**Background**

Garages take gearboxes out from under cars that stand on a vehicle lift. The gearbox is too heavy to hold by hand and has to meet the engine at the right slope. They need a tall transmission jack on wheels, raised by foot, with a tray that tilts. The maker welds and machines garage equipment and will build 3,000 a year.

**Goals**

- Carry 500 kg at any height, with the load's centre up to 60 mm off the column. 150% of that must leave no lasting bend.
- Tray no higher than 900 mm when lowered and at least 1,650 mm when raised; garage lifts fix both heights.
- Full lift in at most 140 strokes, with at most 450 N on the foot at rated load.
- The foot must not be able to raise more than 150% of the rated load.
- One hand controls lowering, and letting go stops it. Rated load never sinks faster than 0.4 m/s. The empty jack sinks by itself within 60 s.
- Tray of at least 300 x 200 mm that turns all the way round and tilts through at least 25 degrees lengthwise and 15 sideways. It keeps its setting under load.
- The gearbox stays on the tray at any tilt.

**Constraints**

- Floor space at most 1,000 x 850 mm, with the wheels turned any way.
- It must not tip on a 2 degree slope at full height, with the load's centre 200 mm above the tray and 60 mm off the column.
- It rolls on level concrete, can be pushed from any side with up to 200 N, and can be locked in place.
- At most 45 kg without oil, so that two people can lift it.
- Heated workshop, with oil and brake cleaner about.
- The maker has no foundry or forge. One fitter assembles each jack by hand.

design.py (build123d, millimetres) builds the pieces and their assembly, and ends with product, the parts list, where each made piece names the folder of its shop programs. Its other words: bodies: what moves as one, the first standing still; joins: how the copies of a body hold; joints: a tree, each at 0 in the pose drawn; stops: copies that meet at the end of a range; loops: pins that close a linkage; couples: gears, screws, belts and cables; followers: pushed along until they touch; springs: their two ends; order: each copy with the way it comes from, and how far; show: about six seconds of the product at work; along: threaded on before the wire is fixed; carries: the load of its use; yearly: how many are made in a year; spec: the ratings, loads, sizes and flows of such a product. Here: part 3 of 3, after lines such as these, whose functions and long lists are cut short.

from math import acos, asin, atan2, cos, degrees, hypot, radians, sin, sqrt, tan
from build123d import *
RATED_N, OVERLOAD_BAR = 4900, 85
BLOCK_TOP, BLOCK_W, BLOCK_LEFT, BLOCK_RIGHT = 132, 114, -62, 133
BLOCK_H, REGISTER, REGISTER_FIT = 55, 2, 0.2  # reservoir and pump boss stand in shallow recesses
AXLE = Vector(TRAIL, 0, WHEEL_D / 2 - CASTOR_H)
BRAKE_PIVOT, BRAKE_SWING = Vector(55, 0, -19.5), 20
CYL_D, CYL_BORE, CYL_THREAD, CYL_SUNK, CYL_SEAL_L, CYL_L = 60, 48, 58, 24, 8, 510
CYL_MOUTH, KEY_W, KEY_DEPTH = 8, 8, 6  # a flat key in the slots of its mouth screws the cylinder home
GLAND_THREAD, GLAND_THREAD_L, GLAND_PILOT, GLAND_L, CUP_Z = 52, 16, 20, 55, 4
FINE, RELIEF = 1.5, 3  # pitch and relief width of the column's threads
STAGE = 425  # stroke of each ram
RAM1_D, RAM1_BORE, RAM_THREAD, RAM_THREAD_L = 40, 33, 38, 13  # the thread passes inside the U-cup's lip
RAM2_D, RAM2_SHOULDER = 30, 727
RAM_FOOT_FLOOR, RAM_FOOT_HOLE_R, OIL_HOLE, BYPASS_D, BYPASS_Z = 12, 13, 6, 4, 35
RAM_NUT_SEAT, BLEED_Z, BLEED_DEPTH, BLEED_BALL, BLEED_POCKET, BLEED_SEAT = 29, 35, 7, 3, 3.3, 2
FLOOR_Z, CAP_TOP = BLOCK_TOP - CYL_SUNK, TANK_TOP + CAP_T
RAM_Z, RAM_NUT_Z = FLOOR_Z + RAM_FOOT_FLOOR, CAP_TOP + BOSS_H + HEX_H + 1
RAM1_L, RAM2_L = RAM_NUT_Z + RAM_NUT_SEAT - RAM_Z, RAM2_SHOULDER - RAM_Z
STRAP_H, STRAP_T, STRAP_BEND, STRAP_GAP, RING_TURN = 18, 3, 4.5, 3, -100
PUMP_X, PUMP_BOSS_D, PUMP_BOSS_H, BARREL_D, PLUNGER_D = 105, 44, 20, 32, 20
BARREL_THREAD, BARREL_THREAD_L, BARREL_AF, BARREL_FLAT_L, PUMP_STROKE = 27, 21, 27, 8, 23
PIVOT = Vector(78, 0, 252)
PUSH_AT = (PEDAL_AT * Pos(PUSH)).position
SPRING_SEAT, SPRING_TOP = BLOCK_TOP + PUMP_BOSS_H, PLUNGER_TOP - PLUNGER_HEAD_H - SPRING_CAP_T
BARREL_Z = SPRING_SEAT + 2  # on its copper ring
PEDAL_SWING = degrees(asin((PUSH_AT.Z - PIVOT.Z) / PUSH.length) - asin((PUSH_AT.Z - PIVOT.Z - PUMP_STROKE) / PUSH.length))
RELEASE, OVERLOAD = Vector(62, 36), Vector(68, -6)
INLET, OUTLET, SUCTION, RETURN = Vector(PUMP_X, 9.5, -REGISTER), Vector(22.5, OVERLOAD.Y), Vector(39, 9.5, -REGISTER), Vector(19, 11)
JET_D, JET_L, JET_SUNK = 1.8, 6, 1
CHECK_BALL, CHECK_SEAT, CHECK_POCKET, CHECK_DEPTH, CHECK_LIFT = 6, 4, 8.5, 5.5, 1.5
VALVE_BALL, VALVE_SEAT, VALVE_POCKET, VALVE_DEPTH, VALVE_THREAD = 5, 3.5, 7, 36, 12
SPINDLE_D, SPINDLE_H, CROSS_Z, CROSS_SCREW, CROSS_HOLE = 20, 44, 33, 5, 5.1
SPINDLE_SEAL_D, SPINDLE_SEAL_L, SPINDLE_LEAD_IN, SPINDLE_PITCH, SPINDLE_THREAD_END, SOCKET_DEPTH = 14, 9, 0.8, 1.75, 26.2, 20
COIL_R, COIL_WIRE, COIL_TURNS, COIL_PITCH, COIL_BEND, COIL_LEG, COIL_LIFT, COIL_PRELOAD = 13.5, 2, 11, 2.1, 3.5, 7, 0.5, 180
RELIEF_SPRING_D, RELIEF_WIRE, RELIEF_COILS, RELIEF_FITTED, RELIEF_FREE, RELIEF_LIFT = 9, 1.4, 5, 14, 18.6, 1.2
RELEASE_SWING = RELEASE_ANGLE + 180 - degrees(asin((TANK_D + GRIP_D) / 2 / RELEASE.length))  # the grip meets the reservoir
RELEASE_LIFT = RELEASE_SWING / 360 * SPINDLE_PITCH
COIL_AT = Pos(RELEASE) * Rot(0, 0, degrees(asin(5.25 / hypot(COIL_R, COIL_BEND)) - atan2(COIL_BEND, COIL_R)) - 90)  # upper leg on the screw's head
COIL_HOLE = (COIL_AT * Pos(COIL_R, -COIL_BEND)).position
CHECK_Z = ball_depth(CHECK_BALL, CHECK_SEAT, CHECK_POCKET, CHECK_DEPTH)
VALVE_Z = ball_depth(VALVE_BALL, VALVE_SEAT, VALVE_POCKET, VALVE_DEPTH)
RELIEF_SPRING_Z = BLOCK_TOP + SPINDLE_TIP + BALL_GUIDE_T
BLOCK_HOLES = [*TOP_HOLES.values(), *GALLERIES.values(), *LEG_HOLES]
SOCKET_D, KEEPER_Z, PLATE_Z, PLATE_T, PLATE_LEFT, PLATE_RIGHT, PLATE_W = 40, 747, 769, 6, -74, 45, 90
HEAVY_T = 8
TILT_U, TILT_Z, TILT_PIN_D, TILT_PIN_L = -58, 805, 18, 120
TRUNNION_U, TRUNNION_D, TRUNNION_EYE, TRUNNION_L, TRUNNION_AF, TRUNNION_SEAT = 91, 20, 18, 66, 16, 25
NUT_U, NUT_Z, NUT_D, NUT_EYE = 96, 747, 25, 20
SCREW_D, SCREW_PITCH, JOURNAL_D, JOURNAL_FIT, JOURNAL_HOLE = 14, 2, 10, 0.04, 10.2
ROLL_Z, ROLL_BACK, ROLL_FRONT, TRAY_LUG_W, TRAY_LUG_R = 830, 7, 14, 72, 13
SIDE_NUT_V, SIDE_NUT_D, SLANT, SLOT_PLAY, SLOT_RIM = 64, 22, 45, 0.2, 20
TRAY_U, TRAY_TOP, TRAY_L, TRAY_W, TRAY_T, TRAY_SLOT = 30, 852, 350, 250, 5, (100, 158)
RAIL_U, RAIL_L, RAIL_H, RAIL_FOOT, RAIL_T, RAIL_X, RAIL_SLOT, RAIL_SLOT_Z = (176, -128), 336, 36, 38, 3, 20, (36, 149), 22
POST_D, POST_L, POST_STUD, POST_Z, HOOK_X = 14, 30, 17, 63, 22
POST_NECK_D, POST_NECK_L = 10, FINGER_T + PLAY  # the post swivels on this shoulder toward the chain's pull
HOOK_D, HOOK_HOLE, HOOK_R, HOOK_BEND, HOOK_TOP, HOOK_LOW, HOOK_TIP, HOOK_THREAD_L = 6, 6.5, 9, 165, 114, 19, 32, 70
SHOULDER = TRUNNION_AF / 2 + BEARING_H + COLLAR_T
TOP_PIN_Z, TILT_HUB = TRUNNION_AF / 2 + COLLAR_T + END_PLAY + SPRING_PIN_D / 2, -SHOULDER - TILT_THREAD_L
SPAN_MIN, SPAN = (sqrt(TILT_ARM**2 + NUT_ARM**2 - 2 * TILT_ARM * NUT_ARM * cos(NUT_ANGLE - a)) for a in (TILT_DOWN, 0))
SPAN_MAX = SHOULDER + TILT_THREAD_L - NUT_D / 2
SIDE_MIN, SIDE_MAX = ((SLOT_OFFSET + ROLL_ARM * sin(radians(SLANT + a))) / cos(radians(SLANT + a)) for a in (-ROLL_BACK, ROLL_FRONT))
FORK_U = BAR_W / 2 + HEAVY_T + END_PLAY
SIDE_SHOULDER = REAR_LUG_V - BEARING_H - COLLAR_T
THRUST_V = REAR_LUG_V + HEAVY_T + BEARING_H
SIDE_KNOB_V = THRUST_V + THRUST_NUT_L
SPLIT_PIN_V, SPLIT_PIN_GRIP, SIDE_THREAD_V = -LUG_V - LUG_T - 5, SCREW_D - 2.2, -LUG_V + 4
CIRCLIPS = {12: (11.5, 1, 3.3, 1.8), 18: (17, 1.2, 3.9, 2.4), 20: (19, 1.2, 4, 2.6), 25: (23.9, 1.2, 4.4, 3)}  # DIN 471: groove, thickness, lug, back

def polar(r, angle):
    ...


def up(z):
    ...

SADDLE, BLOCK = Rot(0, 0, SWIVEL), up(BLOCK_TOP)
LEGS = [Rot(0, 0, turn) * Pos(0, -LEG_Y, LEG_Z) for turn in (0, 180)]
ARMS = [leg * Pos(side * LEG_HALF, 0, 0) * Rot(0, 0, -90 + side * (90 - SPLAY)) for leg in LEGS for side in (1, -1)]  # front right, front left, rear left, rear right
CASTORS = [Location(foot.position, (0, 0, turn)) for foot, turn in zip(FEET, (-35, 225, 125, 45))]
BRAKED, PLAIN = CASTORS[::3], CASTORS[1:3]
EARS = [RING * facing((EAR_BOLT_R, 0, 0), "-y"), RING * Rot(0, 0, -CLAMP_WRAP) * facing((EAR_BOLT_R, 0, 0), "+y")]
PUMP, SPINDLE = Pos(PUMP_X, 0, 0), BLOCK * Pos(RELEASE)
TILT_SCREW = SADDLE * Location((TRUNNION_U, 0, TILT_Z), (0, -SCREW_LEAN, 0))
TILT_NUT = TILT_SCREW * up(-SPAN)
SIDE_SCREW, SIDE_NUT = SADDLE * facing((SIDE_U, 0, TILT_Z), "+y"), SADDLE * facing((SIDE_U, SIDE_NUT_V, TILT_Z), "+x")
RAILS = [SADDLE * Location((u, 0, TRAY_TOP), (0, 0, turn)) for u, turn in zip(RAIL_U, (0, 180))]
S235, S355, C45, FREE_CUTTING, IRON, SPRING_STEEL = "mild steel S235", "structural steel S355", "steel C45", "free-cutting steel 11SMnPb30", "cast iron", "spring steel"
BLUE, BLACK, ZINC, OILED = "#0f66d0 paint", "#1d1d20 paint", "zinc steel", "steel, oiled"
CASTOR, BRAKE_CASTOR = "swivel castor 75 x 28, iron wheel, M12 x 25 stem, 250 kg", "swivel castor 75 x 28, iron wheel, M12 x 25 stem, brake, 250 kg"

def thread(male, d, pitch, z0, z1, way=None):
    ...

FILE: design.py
THREADS = {
    "Block": [thread(False, CYL_THREAD, FINE, RELIEF - CYL_SUNK, -REGISTER - CYL_SEAL_L),
              *[{"male": False, "d": tap[0], "pitch": tap[1], "from": list(at), "to": list(Vector(at) + Vector(way) * tap[2])} for at, way, _, tap in BLOCK_HOLES if tap]],
    "Cylinder": [thread(True, CYL_THREAD, FINE, 0, CYL_SUNK - REGISTER - CYL_SEAL_L - RELIEF), thread(False, GLAND_THREAD, FINE, CYL_L - CYL_MOUTH - GLAND_THREAD_L, CYL_L - CYL_MOUTH)],
    "Top nut": [thread(True, GLAND_THREAD, FINE, GLAND_PILOT - GLAND_L, GLAND_PILOT - GLAND_L + GLAND_THREAD_L)],
    "First ram": [thread(True, RAM_THREAD, FINE, 0, RAM_THREAD_L), thread(True, RAM_THREAD, FINE, RAM1_L - RAM_THREAD_L, RAM1_L)],
    "Ram foot": [thread(False, RAM_THREAD, FINE, RAM_FOOT_FLOOR + RELIEF, RAM_FOOT_FLOOR + RELIEF + RAM_THREAD_L)],
    "Ram nut": [thread(False, RAM_THREAD, FINE, RAM_NUT_SEAT - RELIEF - RAM_THREAD_L, RAM_NUT_SEAT - RELIEF)],
    "Pump boss": [thread(False, BARREL_THREAD, FINE, -REGISTER, PUMP_BOSS_H)],
    "Pump barrel": [thread(True, BARREL_THREAD, FINE, -BARREL_THREAD_L - 2, -RELIEF)],
    "Spindle": [thread(True, VALVE_THREAD, SPINDLE_PITCH, -SPINDLE_THREAD_END, 1 - SPINDLE_SEAL_L - RELIEF)],
    "Tilt screw": [thread(True, SCREW_D, SCREW_PITCH, TILT_HUB, -SHOULDER - 6)],
    "Side screw": [thread(True, SCREW_D, SCREW_PITCH, SIDE_THREAD_V, SIDE_SHOULDER), thread(True, JOURNAL_D, 1.5, THRUST_V - 2, SIDE_KNOB_V)],
    "Tilt nut": [thread(False, SCREW_D, SCREW_PITCH, -NUT_D / 2, NUT_D / 2, 0)],
    "Side nut": [thread(False, SCREW_D, SCREW_PITCH, -SIDE_NUT_D / 2, SIDE_NUT_D / 2, 0)],
    "Post": [thread(True, 8, 1.25, -POST_STUD, -POST_NECK_L - 2.5)],
    "Hook": [thread(True, HOOK_D, 1, HOOK_TOP - HOOK_THREAD_L, HOOK_TOP)],
}

MADE = {  # the castor brackets, rails and straps are bent tightly: their S355 is the cold-forming grade S355MC
    (S235, BLACK): ["Ring", "Pedal", "Heel cap", "Tread"],
    (S355, BLACK): ["Leg middle", "Right arm", "Left arm", "Castor bracket", "Socket", "Base plate", "Base pad", "Upright", "Base arm", "Pivot lug", "Cradle head", "Cradle cheek",
                    "Cradle end", "Screw bar", "Front lug", "Nut guide", "Rear lug", "Tray", "Tray lug", "Tray fork",
                    "Leg sleeve", "Ring strap", "Ring stay", "Clamp strap", "Release rod", "Rail"],
    (S235, BLUE): ["Block", "Pump boss", "Pedal bracket", "Rod eye", "Reservoir cap"],
    (S355, BLUE): ["Reservoir"],
    (C45, BLUE): ["Spindle"],
    ("ductile iron", BLUE): ["Top nut", "Ram nut"],  # the chromed rams bear on iron
    (S355, OILED): ["Cylinder"],
    (C45, "chrome"): ["First ram", "Plunger"],
    ("quenched and tempered steel 42CrMo4", "chrome"): ["Second ram"],
    (IRON, OILED): ["Ram foot", "Ram guide"],
    (C45, "blackened steel"): ["Pump barrel", "Roller", "Side nut"],
    (C45, ZINC): ["Pivot pin", "Push pin", "Hinge pin", "Tilt pin", "Trunnion", "Tilt nut", "Tilt screw", "Side screw"],
    (FREE_CUTTING, ZINC): ["Spring cap", "Post"],
    (FREE_CUTTING, OILED): ["Ball guide"],
    (S355, ZINC): ["Finger"],
    ("bolt steel 23MnB4", ZINC): ["Hook"],
    (SPRING_STEEL, ZINC): ["Pump spring"],
    (SPRING_STEEL, "blackened steel"): ["Release spring", "Overload spring"],
    ("TPE", "black plastic"): ["Grip"],
}
STANDARD = {
    "ISO7089 M16": ["Leg washer"], "ISO7089 M14": ["Tip washer"], "ISO7089 M12": ["Castor washer", "Pedal washer"], "ISO7089 M10": ["Collar"],
    "ISO7089 M8": ["Rail washer", "Finger washer", "Post washer", "Chain washer"], "ISO4032 M12": ["Castor nut"], "ISO4032 M8": ["Rail nut", "Finger nut", "Chain nut"],
    "ISO7040 M8": ["Post nut"], "ISO7040 M10": ["Thrust nut"],
    "ISO4032 M6": ["Clamp nut", "Hook nut"], "ISO4762 M16x65": ["Leg screw"], "ISO4017 M6x20": ["Clamp bolt"],
    "ISO4017 M8x25": ["Finger bolt"], "ISO7380 M8x25": ["Chain bolt"],
    "ISO4026 M12x30": ["Overload screw"], "ISO4026 M4x5": ["Bleed screw"], "DIN1587 M12": ["Overload cap"],
    "BALL 6": ["Inlet ball", "Outlet ball"], "BALL 5": ["Release ball", "Overload ball"], "BALL 3": ["Bleed ball"],
}
PLATED = {"Leg screw": ZINC, "Chain bolt": ZINC, "Overload cap": BLUE}
LOCKED = {"Cross screw": ("socket cap screw ISO 4762", 5, 0.8, 20), "Cup screw": ("button head screw ISO 7380", 6, 1, 12), "Socket screw": ("pan head screw ISO 7045", 6, 1, 16)}
O_RINGS = {"Spindle": "10.5x2", "Cylinder": "56x2", "Cap": "95x3", "Neck": "53x2", "Top nut": "44x2", "Ram nut": "39.5x2"}


def bought(name, material, finish, *threads, **more):
    return {"bought": name, "material": material, "finish": finish, **({"threads": list(threads)} if threads else {}), **more}


def circlip(d):
    root, t = CIRCLIPS[d][:2]
    return bought(f"shaft circlip DIN 471 {d} x {t}, groove {root} x {t + 0.1:.1f}", SPRING_STEEL, "blackened spring steel", flexible=True)


def copies(*names):
    """Spells out "Leg screw:1,2" as Leg screw-1 and Leg screw-2; a name alone is its first copy."""
    return [f"{name}-{n}" for name, _, numbers in (entry.partition(":") for entry in names) for n in (numbers or "1").split(",")]


def put(names, way=None, travel=40, **more):
    names = [names] if names.startswith("@") else copies(*names.split("; "))
    return {"put": names, **({"from": list(way), "travel": travel} if way else {}), **more}


def group(name, steps, way=None, travel=40, **more):
    return [{"group": name, "steps": steps}, put("@" + name, way, travel, **more)]


def bearing(n):
    return "; ".join(f"Bearing {part}:{n}" for part in BEARING_PARTS)


def welds(first, *others):
    return [[copies(first)[0], other, "weld"] for other in copies(*others)]


def joint(name, kind, on, at, axis, limits=None, **more):
    return {"name": name, "type": kind, "on": on, "moves": name, "at": list(at), "axis": list(axis), **({"range": list(limits)} if limits else {}), **more}


def stop(name, at, *between):
    return {"joint": name, "at": at, "between": copies(*between)}


def axis_of(place, axis="z_axis"):
    return getattr(place, axis).direction


X, Y, Z = Vector(1, 0, 0), Vector(0, 1, 0), Vector(0, 0, 1)
U, V, SCREW_UP = axis_of(SADDLE, "x_axis"), axis_of(SADDLE, "y_axis"), axis_of(TILT_SCREW)
TURNS = 360 / SCREW_PITCH  # degrees of a tilt screw for each mm
NUT_RANGE = [SIDE_MIN - SIDE_NUT_V, SIDE_MAX - SIDE_NUT_V]
TILT_RANGE, SIDE_RANGE = [(span - SPAN) * TURNS for span in (SPAN_MIN, SPAN_MAX)], [v * TURNS for v in NUT_RANGE]
RAIL_RANGES = [sorted(side * slot + TRAY_U - u for slot in TRAY_SLOT) for side, u in zip((1, -1), RAIL_U)]
IN_TANK, UNDER_RAMS = (-40, 0, BLOCK_TOP + 50), (-15, 0, FLOOR_Z + 2)
BEARING_PARTS = {"housing washer": 7.4, "balls": 5, "shaft washer": 7.6}  # grams
CASTOR_PARTS = [("Brake castor", 1), ("Castor", 1), ("Castor", 2), ("Brake castor", 2)]


def leg_steps(n):
    steps, out = [put(f"Leg middle:{n}"), put(f"Leg sleeve:{2 * n - 1},{2 * n}", axis_of(LEGS[n - 1], "y_axis"))], -axis_of(LEGS[n - 1], "y_axis")
    for i, arm in ((2 * n - 1, "Right arm"), (2 * n, "Left arm")):
        steps += [put(f"{arm}:{n}", axis_of(ARMS[i - 1], "x_axis")), put(f"Castor bracket:{i}", axis_of(ARMS[i - 1], "x_axis"))]
    for i in (2 * n - 1, 2 * n):
        kind, k = CASTOR_PARTS[i - 1]
        parts = ["head", "fork", "wheel"] + ["seal", "pedal"] * (kind == "Brake castor")
        steps += [put("; ".join(f"{kind} {part}:{k}" for part in parts), -Z), *[put(f"Castor {part}:{i}", Z) for part in ("washer", "lock washer", "nut")]]
    return [*group(f"leg {n}", steps, out), *[put(f"Leg {part}:{2 * n - 1},{2 * n}", out, 80) for part in ("washer", "lock washer", "screw")]]


def rail_steps(n):
    out, a, b = U * (3 - 2 * n), 2 * n - 1, 2 * n
    return [*group(f"rail {n}", [
        put(f"Rail:{n}"), put(f"Finger:{a},{b}", -out), put(f"Finger washer:{2 * a - 1},{2 * b - 1}", out), put(f"Finger bolt:{a},{b}", out),
        put(f"Finger washer:{2 * a},{2 * b}", -out), put(f"Finger nut:{a},{b}", -out), put(f"Post:{n}", out), put(f"Post washer:{n}", -out), put(f"Post nut:{n}", -out),
        put(f"Hook:{n}", -Z, 70), put(f"Hook nut:{n}", Z, 60)], Z), put(f"Eye bolt:{n}", Z), put(f"Rail washer:{n}", -Z, 20), put(f"Rail nut:{n}", -Z, 20),
        put(f"Chain washer:{a}", out), put(f"Chain nut:{a}", out), put(f"Chain washer:{b}", out),
        put(f"Chain:{n}", in_place="threaded"), put(f"Chain bolt:{n}", out), put(f"Chain nut:{b}", -out)]


product = {
    "name": "Two-stage telescopic transmission jack, 500 kg",
    "yearly": 3000,
    "pieces": {
        **{name: {"folder": name.lower().replace(" ", "_"), "material": material, "finish": finish, **({"threads": THREADS[name]} if name in THREADS else {})}
           for (material, finish), names in MADE.items() for name in names},
        **{name: {"bought": size, **({"finish": PLATED[name]} if name in PLATED else {})} for size, names in STANDARD.items() for name in names},
        **{name: bought(f"{kind} M{d} x {length}, with locking patch DIN 267-28", ZINC, ZINC, thread(True, d, pitch, 0, -length)) for name, (kind, d, pitch, length) in LOCKED.items()},
        **{f"{name} O-ring": bought(f"ORING {size}", "rubber NBR", "black rubber") for name, size in O_RINGS.items()},
        **{f"{kind} {part}": bought(unit, ZINC, ZINC, *[thread(True, 12, 1.75, 0, 25)] * (part == "head"))
           for kind, unit in (("Castor", CASTOR), ("Brake castor", BRAKE_CASTOR)) for part in ("head", "fork")},
        "Castor wheel": bought(CASTOR, IRON, BLACK), "Brake castor wheel": bought(BRAKE_CASTOR, IRON, BLACK),
        "Brake castor seal": bought(BRAKE_CASTOR, "PA6", "#f0661e plastic"), "Brake castor pedal": bought(BRAKE_CASTOR, ZINC, ZINC),
        "Leg lock washer": bought("spring lock washer M16, DIN 127 B, 16.2 x 27.4 x 3.5", ZINC, ZINC),
        "Castor lock washer": bought("spring lock washer M12, DIN 127 B, 12.2 x 21.1 x 2.5", ZINC, ZINC),
        "Gallery plug": bought("taper screw plug DIN906 M10x1, steel, hexagon socket 5, with pre-applied thread sealant", S235, BLUE, thread(True, 10, 1, 0, -8)),
        "Strainer": bought("screw-in suction strainer M8x1, 100 mesh", "brass", "brass", thread(True, 8, 1, 0, -8)),
        "Lowering jet": bought(f"screw-in orifice M6 x 6, bore {JET_D}, hexagon socket 3, with locking patch", "brass", "brass", thread(True, 6, 1, 0, -JET_L)),
        "Filler plug": bought("breather plug M10x1", "brass", "brass", thread(True, 10, 1, 0, -9)),
        "Filler seal": bought("flat sealing ring DIN 7603 10 x 13.5 x 1, copper, for M10", "copper, annealed", "copper"),
        "Overload seal": bought("flat sealing ring DIN 7603 12 x 16 x 1.5, copper, for M12", "copper, annealed", "copper"),
        "Barrel seal": bought("flat sealing ring DIN 7603 27 x 32 x 2, copper, for M27", "copper, annealed", "copper"),
        **{f"{name} U-cup": bought(f"hydraulic rod seal {size}, polyurethane u-cup, 400 bar", "polyurethane rubber 93 shore a", "blue")
           for name, size in (("First", "40 x 50 x 7"), ("Second", "30 x 40 x 7"), ("Pump", "12 x 20 x 5"))},
        **{f"{name} wiper": bought(f"wiper ring {size}", "rubber NBR", "black rubber") for name, size in (("First", "40 x 46 x 3.8"), ("Second", "30 x 36 x 3.8"))},
        "Spindle tip": bought("dowel pin ISO 8734 5 m6 x 16, hardened 60 HRC and ground", "hardened bearing steel 100Cr6", OILED),
        "Cup washer": bought("large or penny washer ISO7093 M6, 18 x 1.6, zinc steel", ZINC, ZINC),
        "Stop ring": bought("round wire snap ring DIN 7993 A30, on a shaft 30, wire 2", SPRING_STEEL, OILED, flexible=True),
        "Pin circlip": circlip(12), "Tilt circlip": circlip(18), "Guide circlip": circlip(20), "Trunnion circlip": circlip(20), "Nut circlip": circlip(25),
        **{name: bought(f"slotted spring pin ISO 8752 {size}, heavy duty, {kn} kN", SPRING_STEEL, "oiled spring steel", flexible=True)
           for name, size, kn in (("Screw pin", "3 x 16", 6.32), ("Knob pin", "3 x 22", 6.32))},
        **{f"Bearing {part}": bought("thrust ball bearing 51100, 10 x 24 x 9", "bearing steel 100Cr6", "ground steel", grams=grams) for part, grams in BEARING_PARTS.items()},
        "Split pin": bought("opened split pin ISO1234 4 x 25, in 14 mm pin, zinc-plated steel", "mild steel", ZINC, set=True),
        "Knob": bought("star knob 56 with moulded-in steel bush, plain bore 8, cross-drilled 3", "PA6-GF30", "black plastic"),
        "Eye bolt": bought("eye bolt M8 x 20, eye 20", "forged steel C15E", "blackened steel", thread(True, 8, 1.25, 0, -20)),
        "Chain": bought("link chain 3.5 x 27, 23 links, 80 kg, zinc-plated", "mild steel", ZINC),
    },
    "bodies": {
        "frame": ["Block-1"],
        **{f"swivel {i}": copies(f"{kind} fork:{k}") for i, (kind, k) in enumerate(CASTOR_PARTS, 1)},
        **{f"wheel {i}": copies(f"{kind} wheel:{k}") for i, (kind, k) in enumerate(CASTOR_PARTS, 1)},
        **{f"brake {k}": copies(f"Brake castor pedal:{k}") for k in (1, 2)},
        "pedal": copies("Pedal", "Heel cap", "Tread", "Push pin", "Pin circlip"),
        "roller": ["Roller-1"],
        "plunger": copies("Plunger", "Spring cap", "Pump U-cup", "Cup washer", "Cup screw"),
        "inlet ball": ["Inlet ball-1"], "outlet ball": ["Outlet ball-1"], "release ball": ["Release ball-1"],
        "overload ball": copies("Overload ball", "Ball guide"),  # only the spring keeps the guide on the ball
        "release": copies("Spindle", "Spindle tip", "Spindle O-ring", "Release rod", "Cross screw", "Grip"),
        "first ram": copies("First ram", "Ram foot", "Ram nut", "Ram nut O-ring", "Second U-cup", "Second wiper", "Bleed ball", "Bleed screw"),
        "second ram": copies("Second ram", "Stop ring", "Ram guide", "Guide circlip"),
        "saddle": copies("Socket", "Socket screw", "Base plate", "Base pad", "Upright:1,2", "Base arm:1,2", "Tilt pin", "Tilt circlip:1,2"),
        "cradle": copies("Pivot lug:1,2", "Cradle head", "Cradle cheek:1,2", "Cradle end", "Screw bar", "Front lug", "Nut guide:1,2", "Rear lug",
                         "Bearing housing washer:2,3", "Hinge pin:1,2", "Pin circlip:3,4"),
        "tilt nut": copies("Tilt nut", "Nut circlip:1,2"),
        "tilt screw": copies("Tilt screw", "Collar:1,2", "Bearing balls", "Bearing shaft washer", "Screw pin", "Knob", "Knob pin"),
        "trunnion": copies("Trunnion", "Trunnion circlip:1,2", "Bearing housing washer"),
        "side screw": copies("Side screw", "Collar:3", "Bearing balls:2,3", "Bearing shaft washer:2,3", "Thrust nut", "Tip washer", "Split pin", "Knob:2", "Knob pin:2"),
        "side nut": ["Side nut-1"],
        "tray": copies("Tray", "Tray lug:1,2", "Tray fork:1,2"),
        **{f"rail {n}": copies(*[f"{name}:{n}" for name in ("Rail", "Eye bolt", "Rail washer", "Rail nut", "Post", "Post washer", "Post nut", "Hook", "Hook nut", "Chain", "Chain bolt")],
                               *[f"{name}:{2 * n - 1},{2 * n}" for name in ("Finger", "Finger bolt", "Finger nut", "Chain washer", "Chain nut")],
                               *[f"Finger washer:{4 * n - i}" for i in range(4)]) for n in (1, 2)},
    },
    "joins": [  # MIG: mitres and sleeves are butt-welded, the rest have fillets of 3 to 5; reservoir and pump boss stand in their recesses and are welded oil-tight all round
        *[weld for n in (1, 2) for weld in (*welds(f"Leg middle:{n}", f"Right arm:{n}", f"Left arm:{n}", f"Leg sleeve:{2 * n - 1},{2 * n}"),
                                            *welds(f"Right arm:{n}", f"Castor bracket:{2 * n - 1}"), *welds(f"Left arm:{n}", f"Castor bracket:{2 * n}"))],
        *welds("Block", "Reservoir", "Pump boss"), *welds("Reservoir", "Pedal bracket", "Rod eye"), *welds("Ring", "Ring strap", "Ring stay"), *welds("Ring strap", "Ring stay"),
        *welds("Pedal", "Heel cap", "Tread"),
        *welds("Base plate", "Base pad", "Upright:1,2", "Base arm:1,2"), *welds("Socket", "Base pad", "Base arm:1,2"), *welds("Base pad", "Base arm:1,2"),
        # The pivot lugs' fillets are 4; the inner ones stop 5 above the head's lower edge, where the uprights pass
        *welds("Cradle head", "Pivot lug:1,2", "Cradle cheek:1,2"), *welds("Cradle end", "Cradle cheek:1,2"), *welds("Screw bar", "Cradle cheek:1,2", "Front lug", "Nut guide:1,2"),
        *welds("Cradle cheek:2", "Nut guide:1,2"), *welds("Rear lug", "Nut guide:1,2"),
        *welds("Tray", "Tray lug:1,2", "Tray fork:1,2"),  # fillets of 4; the lugs have theirs on the outer face only, as the cradle swings past the inner
        ["Ring strap-1", "Reservoir-1", "clamp"],
        ["Chain-1", "Hook-1", "linked"], ["Chain-2", "Hook-2", "linked"],
        ["Ram foot-1", "First ram-1", "glue"], ["Ram nut-1", "First ram-1", "glue"],  # screwed home with medium-strength locking compound, as the saddle turns the rams
        ["Socket screw-1", "Socket-1", "glue"],  # its locking patch holds it just clear of the groove's floor
        ["First U-cup-1", "Top nut-1", "press"], ["Second U-cup-1", "Ram nut-1", "press"], ["Pump U-cup-1", "Plunger-1", "press"],  # sprung into their grooves
        ["Spindle tip-1", "Spindle-1", "press"], ["Grip-1", "Release rod-1", "press"],
        ["Screw pin-1", "Tilt screw-1", "press"], ["Knob pin-1", "Tilt screw-1", "press"], ["Knob pin-2", "Side screw-1", "press"],
    ],

    "joints": [
        *[joint(f"swivel {i}", "hinge", "frame", at.position, Z) for i, at in enumerate(CASTORS, 1)],
        *[joint(f"wheel {i}", "hinge", f"swivel {i}", (at * Pos(AXLE)).position, axis_of(at, "y_axis")) for i, at in enumerate(CASTORS, 1)],
        *[joint(f"brake {k}", "hinge", f"swivel {3 * k - 2}", (at * Pos(BRAKE_PIVOT)).position, axis_of(at, "y_axis"), (0, BRAKE_SWING),
                holds_by=copies(f"Brake castor pedal:{k}", f"Brake castor fork:{k}")) for k, at in enumerate(BRAKED, 1)],
        joint("pedal", "hinge", "frame", PIVOT, Y, (0, PEDAL_SWING), holds_by="hand"),  # a foot presses it, and the pump spring lifts it
        joint("roller", "hinge", "pedal", PUSH_AT, Y),
        joint("plunger", "slide", "frame", (PUMP_X, 0, BARREL_Z), Z, (-PUMP_STROKE, 0)),
        joint("inlet ball", "slide", "frame", INLET + Z * (BLOCK_TOP - CHECK_Z), Z, (0, CHECK_Z - sqrt(CHECK_BALL**2 - 1) / 2 + 1), holds_by="load"),
        joint("outlet ball", "slide", "frame", OUTLET + Z * (FLOOR_Z - CHECK_Z), Z, (0, CHECK_Z - sqrt(CHECK_BALL**2 - 2) / 2), holds_by="load"),
        joint("overload ball", "slide", "frame", OVERLOAD + Z * (BLOCK_TOP - VALVE_Z), Z, (0, RELIEF_LIFT), holds_by="load"),
        joint("release", "screw", "frame", SPINDLE.position, Z, (0, RELEASE_SWING), pitch=SPINDLE_PITCH, holds_by="hand"),  # let go, its spring shuts it
        joint("release ball", "slide", "frame", RELEASE + Z * (BLOCK_TOP - VALVE_Z), Z, (0, RELEASE_LIFT), holds_by="load", after={"release": RELEASE_SWING}),
        joint("first ram", "slide", "frame", Z * CAP_TOP, Z, (0, STAGE), holds_by="load"),
        joint("second ram", "slide", "first ram", Z * RAM_NUT_Z, Z, (0, STAGE), holds_by="load"),
        joint("saddle", "hinge", "second ram", Z * KEEPER_Z, Z),
        joint("cradle", "hinge", "saddle", U * TILT_U + Z * TILT_Z, -V),
        joint("tilt nut", "hinge", "saddle", TILT_NUT.position, V),
        # Tilts 4.6 degrees down and 26.5 up. Fully lowered and tilted down, the knob swivels 28 above the ring's spokes
        joint("tilt screw", "screw", "tilt nut", TILT_NUT.position, SCREW_UP, TILT_RANGE, pitch=SCREW_PITCH),
        joint("trunnion", "hinge", "cradle", TILT_SCREW.position, V),
        joint("tray", "hinge", "cradle", Z * ROLL_Z, U),
        joint("side screw", "hinge", "cradle", SIDE_SCREW.position, -V, SIDE_RANGE),
        joint("side nut", "slide", "cradle", SIDE_NUT.position, V, NUT_RANGE),
        *[joint(f"rail {n}", "slide", "tray", RAILS[n - 1].position, U, RAIL_RANGES[n - 1], holds_by=copies(f"Rail:{n}", "Tray")) for n in (1, 2)],
    ],
    "stops": [
        stop("pedal", 0, "Pedal", "Pedal bracket"), stop("plunger", -PUMP_STROKE, "Spring cap", "Pump barrel"),
        stop("release", 0, "Spindle tip", "Release ball"), stop("release", RELEASE_SWING, "Grip", "Reservoir"),
        stop("first ram", 0, "Ram foot", "Block"), stop("first ram", STAGE, "Ram foot", "Top nut"),
        stop("second ram", 0, "Second ram", "Ram foot"), stop("second ram", STAGE, "Stop ring", "Ram nut"),
        stop("tilt screw", TILT_RANGE[0], "Cradle cheek", "Base arm"), stop("tilt screw", TILT_RANGE[1], "Knob", "Tilt nut"),
        *[stop("side screw", at, "Side nut", "Nut guide") for at in SIDE_RANGE],
    ],
    "couples": [{"follows": "side nut", "drive": "side screw", "ratio": 1 / TURNS, "between": ["Side nut-1", "Side screw-1"]}],
    "loops": [*[{"between": ["tilt screw", "trunnion"], "at": (TILT_SCREW * up(side * TRUNNION_AF / 2)).position, "axis": SCREW_UP} for side in (-1, 1)],
              *[{"between": ["tray", "side nut"], "type": "slot", "at": (SIDE_NUT * up(side * (FORK_U + HEAVY_T / 2))).position, "axis": U,
                 "along": V * sin(radians(SLANT)) - Z * cos(radians(SLANT))} for side in (-1, 1)]],
    "followers": [{"joint": "plunger", "between": ["Plunger-1", "Roller-1"], "toward": 1}],
    "springs": [{"copy": "Pump spring-1", "from": ["frame", (PUMP_X, 0, SPRING_SEAT)], "to": ["plunger", (PUMP_X, 0, SPRING_TOP)]},
                {"copy": "Overload spring-1", "from": ["overload ball", OVERLOAD + Z * RELIEF_SPRING_Z], "to": ["frame", OVERLOAD + Z * (RELIEF_SPRING_Z + RELIEF_FITTED)]},
                {"copy": "Release spring-1", "from": ["frame", COIL_HOLE + Z * (BLOCK_TOP - COIL_LEG + 1)],
                 "to": ["release", (BLOCK * COIL_AT * Pos(COIL_R, COIL_BEND, CROSS_Z + 1)).position]}],
    "order": [
        put("Block"), put("Pump boss", Z), put("Reservoir", Z), put("Pedal bracket", X), put("Rod eye", RELEASE.normalized()),
        put("Gallery plug:1,2,3", X), put("Gallery plug:4,5", Y), put("Strainer; Lowering jet; Outlet ball", Z, 530), put("Inlet ball; Release ball; Overload ball", Z, 70),
        *[put(name, Z, 55) for name in ("Ball guide", "Overload spring", "Overload screw", "Overload seal", "Overload cap", "Release spring")],
        *group("spindle", [put("Spindle"), put("Spindle O-ring", -Z), put("Spindle tip", -Z)], Z, 80),
        *group("lever", [put("Release rod"), put("Grip", X, 45)], Z, 290), put("Cross screw", -Y, 22),
        put("Barrel seal", Z), put("Pump barrel", Z), put("Pump spring", Z, 70),
        *group("pump", [put("Plunger"), put("Spring cap", -Z, 90), put("Pump U-cup", -Z), put("Cup washer", -Z), put("Cup screw", -Z)], Z, 110),
        *group("cylinder", [put("Cylinder"), put("Cylinder O-ring", -Z)], Z, 530),
        *group("cap", [put("Reservoir cap"), put("Cap O-ring", -Z), put("Neck O-ring", Z)], Z),
        *group("rams", [
            put("First ram"),
            *group("inner ram", [put("Second ram"), put("Stop ring", -Z, 150), put("Ram guide", -Z), put("Guide circlip", -Z)], -Z, 660), put("Ram foot", -Z),
            *group("top nut", [put("Top nut"), put("Top nut O-ring", -Z), put("First U-cup", Z), put("First wiper", Z)], Z, 200),
            *group("ram nut", [put("Ram nut"), put("Ram nut O-ring", -Z), put("Second U-cup", Z), put("Second wiper", Z),
                               put("Bleed ball", Y), put("Bleed screw", Y)], Z, 120)], Z, 540),
        put("Filler seal", Z), put("Filler plug", Z),  # after 2 litres of ISO VG 32 oil, which is not drawn
        *group("pedal", [put("Pedal"), put("Heel cap", Z), put("Tread", Z), put("Roller", -Z), put("Push pin", -Y, 50), put("Pin circlip", Y)], X + Z, 80),
        put("Pedal washer:1,2", -Z, 34), put("Pivot pin", -Y, 60), put("Pin circlip:2", Y, 6),
        *leg_steps(1), *leg_steps(2),
        *group("ring", [put("Ring"), put("Ring strap", Z), put("Ring stay", Z)], path=[Vector(polar(-90, RING_TURN)), Z * 225]),
        put("Clamp strap", -Y), *[put(f"Clamp {part}:{n}", axis_of(EARS[n - 1]) * side, 26) for n in (1, 2) for part, side in (("bolt", -1), ("nut", 1))],
        *group("saddle", [
            put("Base plate"), put("Base pad", -Z), put("Socket", -Z), put("Upright:1,2", Z), put("Base arm:1,2", U),
            *group("head", [
                put("Cradle head"), put("Cradle cheek:1,2", U), put("Pivot lug:1,2", -U), put("Cradle end", U), put("Screw bar", -Z), put("Front lug", -Z),
                put("Nut guide:1,2", V), put("Rear lug", V),
                *group("tray", [put("Tray"), put("Tray lug:1,2", -Z), put("Tray fork:1,2", -Z)], Z, 100),
                put("Hinge pin", -U, 25), put("Hinge pin:2", U, 25), put("Pin circlip:3", U, 6), put("Pin circlip:4", -U, 6),
                put("Side nut", U, 70), put(bearing(2), -Z), put("Collar:3", -Z), put("Side screw", -V, 240), put(bearing(3), V, 50), put("Thrust nut", V),
                put("Knob:2", V), put("Knob pin:2", -Z), put("Tip washer", -V), put("Split pin", Z, 25)], Z, 80),
            put("Tilt pin", -V, 130), put("Tilt circlip", -V), put("Tilt circlip:2", V),
            put("Trunnion; Tilt nut", -V, 70), put("Trunnion circlip; Nut circlip", -V), put("Trunnion circlip:2; Nut circlip:2", V),
            put(bearing(1), axis_of(TILT_SCREW, "x_axis")), put("Collar", U), put("Tilt screw", -SCREW_UP, 100), put("Collar:2", path=[SCREW_UP * 10, U * -30, Z * -80]),
            put("Screw pin", -axis_of(TILT_SCREW, "x_axis"), 25), put("Knob", -SCREW_UP), put("Knob pin", V)], Z, 160),
        put("Socket screw", -U, 20), *rail_steps(1), *rail_steps(2),
    ],
    "show": [{"move": {"pedal": 38, "first ram": 210}, "seconds": 0.7}, {"move": {"pedal": 0}, "seconds": 0.4},
             {"move": {"pedal": 38, "first ram": STAGE}, "seconds": 0.7}, {"move": {"pedal": 0}, "seconds": 0.4},
             {"move": {"pedal": 38, "second ram": STAGE}, "seconds": 0.8}, {"move": {"pedal": 0}, "seconds": 0.4},
             {"move": {"saddle": 37, "tilt screw": 7200, "side screw": 3600}, "seconds": 1.2}, {"move": {"saddle": 0, "tilt screw": 0, "side screw": 0}, "seconds": 0.6},
             {"move": {"release": 90}, "seconds": 0.3}, {"move": {"second ram": 0}, "seconds": 0.6}, {"move": {"first ram": 0}, "seconds": 0.6},
             {"move": {"release": 0}, "seconds": 0.3}],
    "carries": [{"on": ["Tray-1"], "newtons": RATED_N}],
    "spec": {
        "grams": 43500,
        "loads": [{"in": name, "bar": OVERLOAD_BAR} for name in copies("Cylinder", "First ram", "Pump barrel")],
        "work": [{"drive": "pedal", "by": "foot", "out": "plunger", "travel": PUMP_STROKE, "newtons": RATED_N * (PLUNGER_D / RAM2_D) ** 2}],
        "flows": [{"of": "hydraulic oil", "bar": OVERLOAD_BAR, "in": IN_TANK, "out": UNDER_RAMS, "bore": JET_D,
                   "open": {"inlet ball": CHECK_LIFT, "outlet ball": CHECK_LIFT}, "shut": {"outlet ball": 0}},
                  {"of": "hydraulic oil", "bar": OVERLOAD_BAR, "in": UNDER_RAMS, "out": IN_TANK, "bore": JET_D,
                   "open": {"release": RELEASE_SWING, "release ball": RELEASE_LIFT}, "shut": {"release": 0}}]},
}
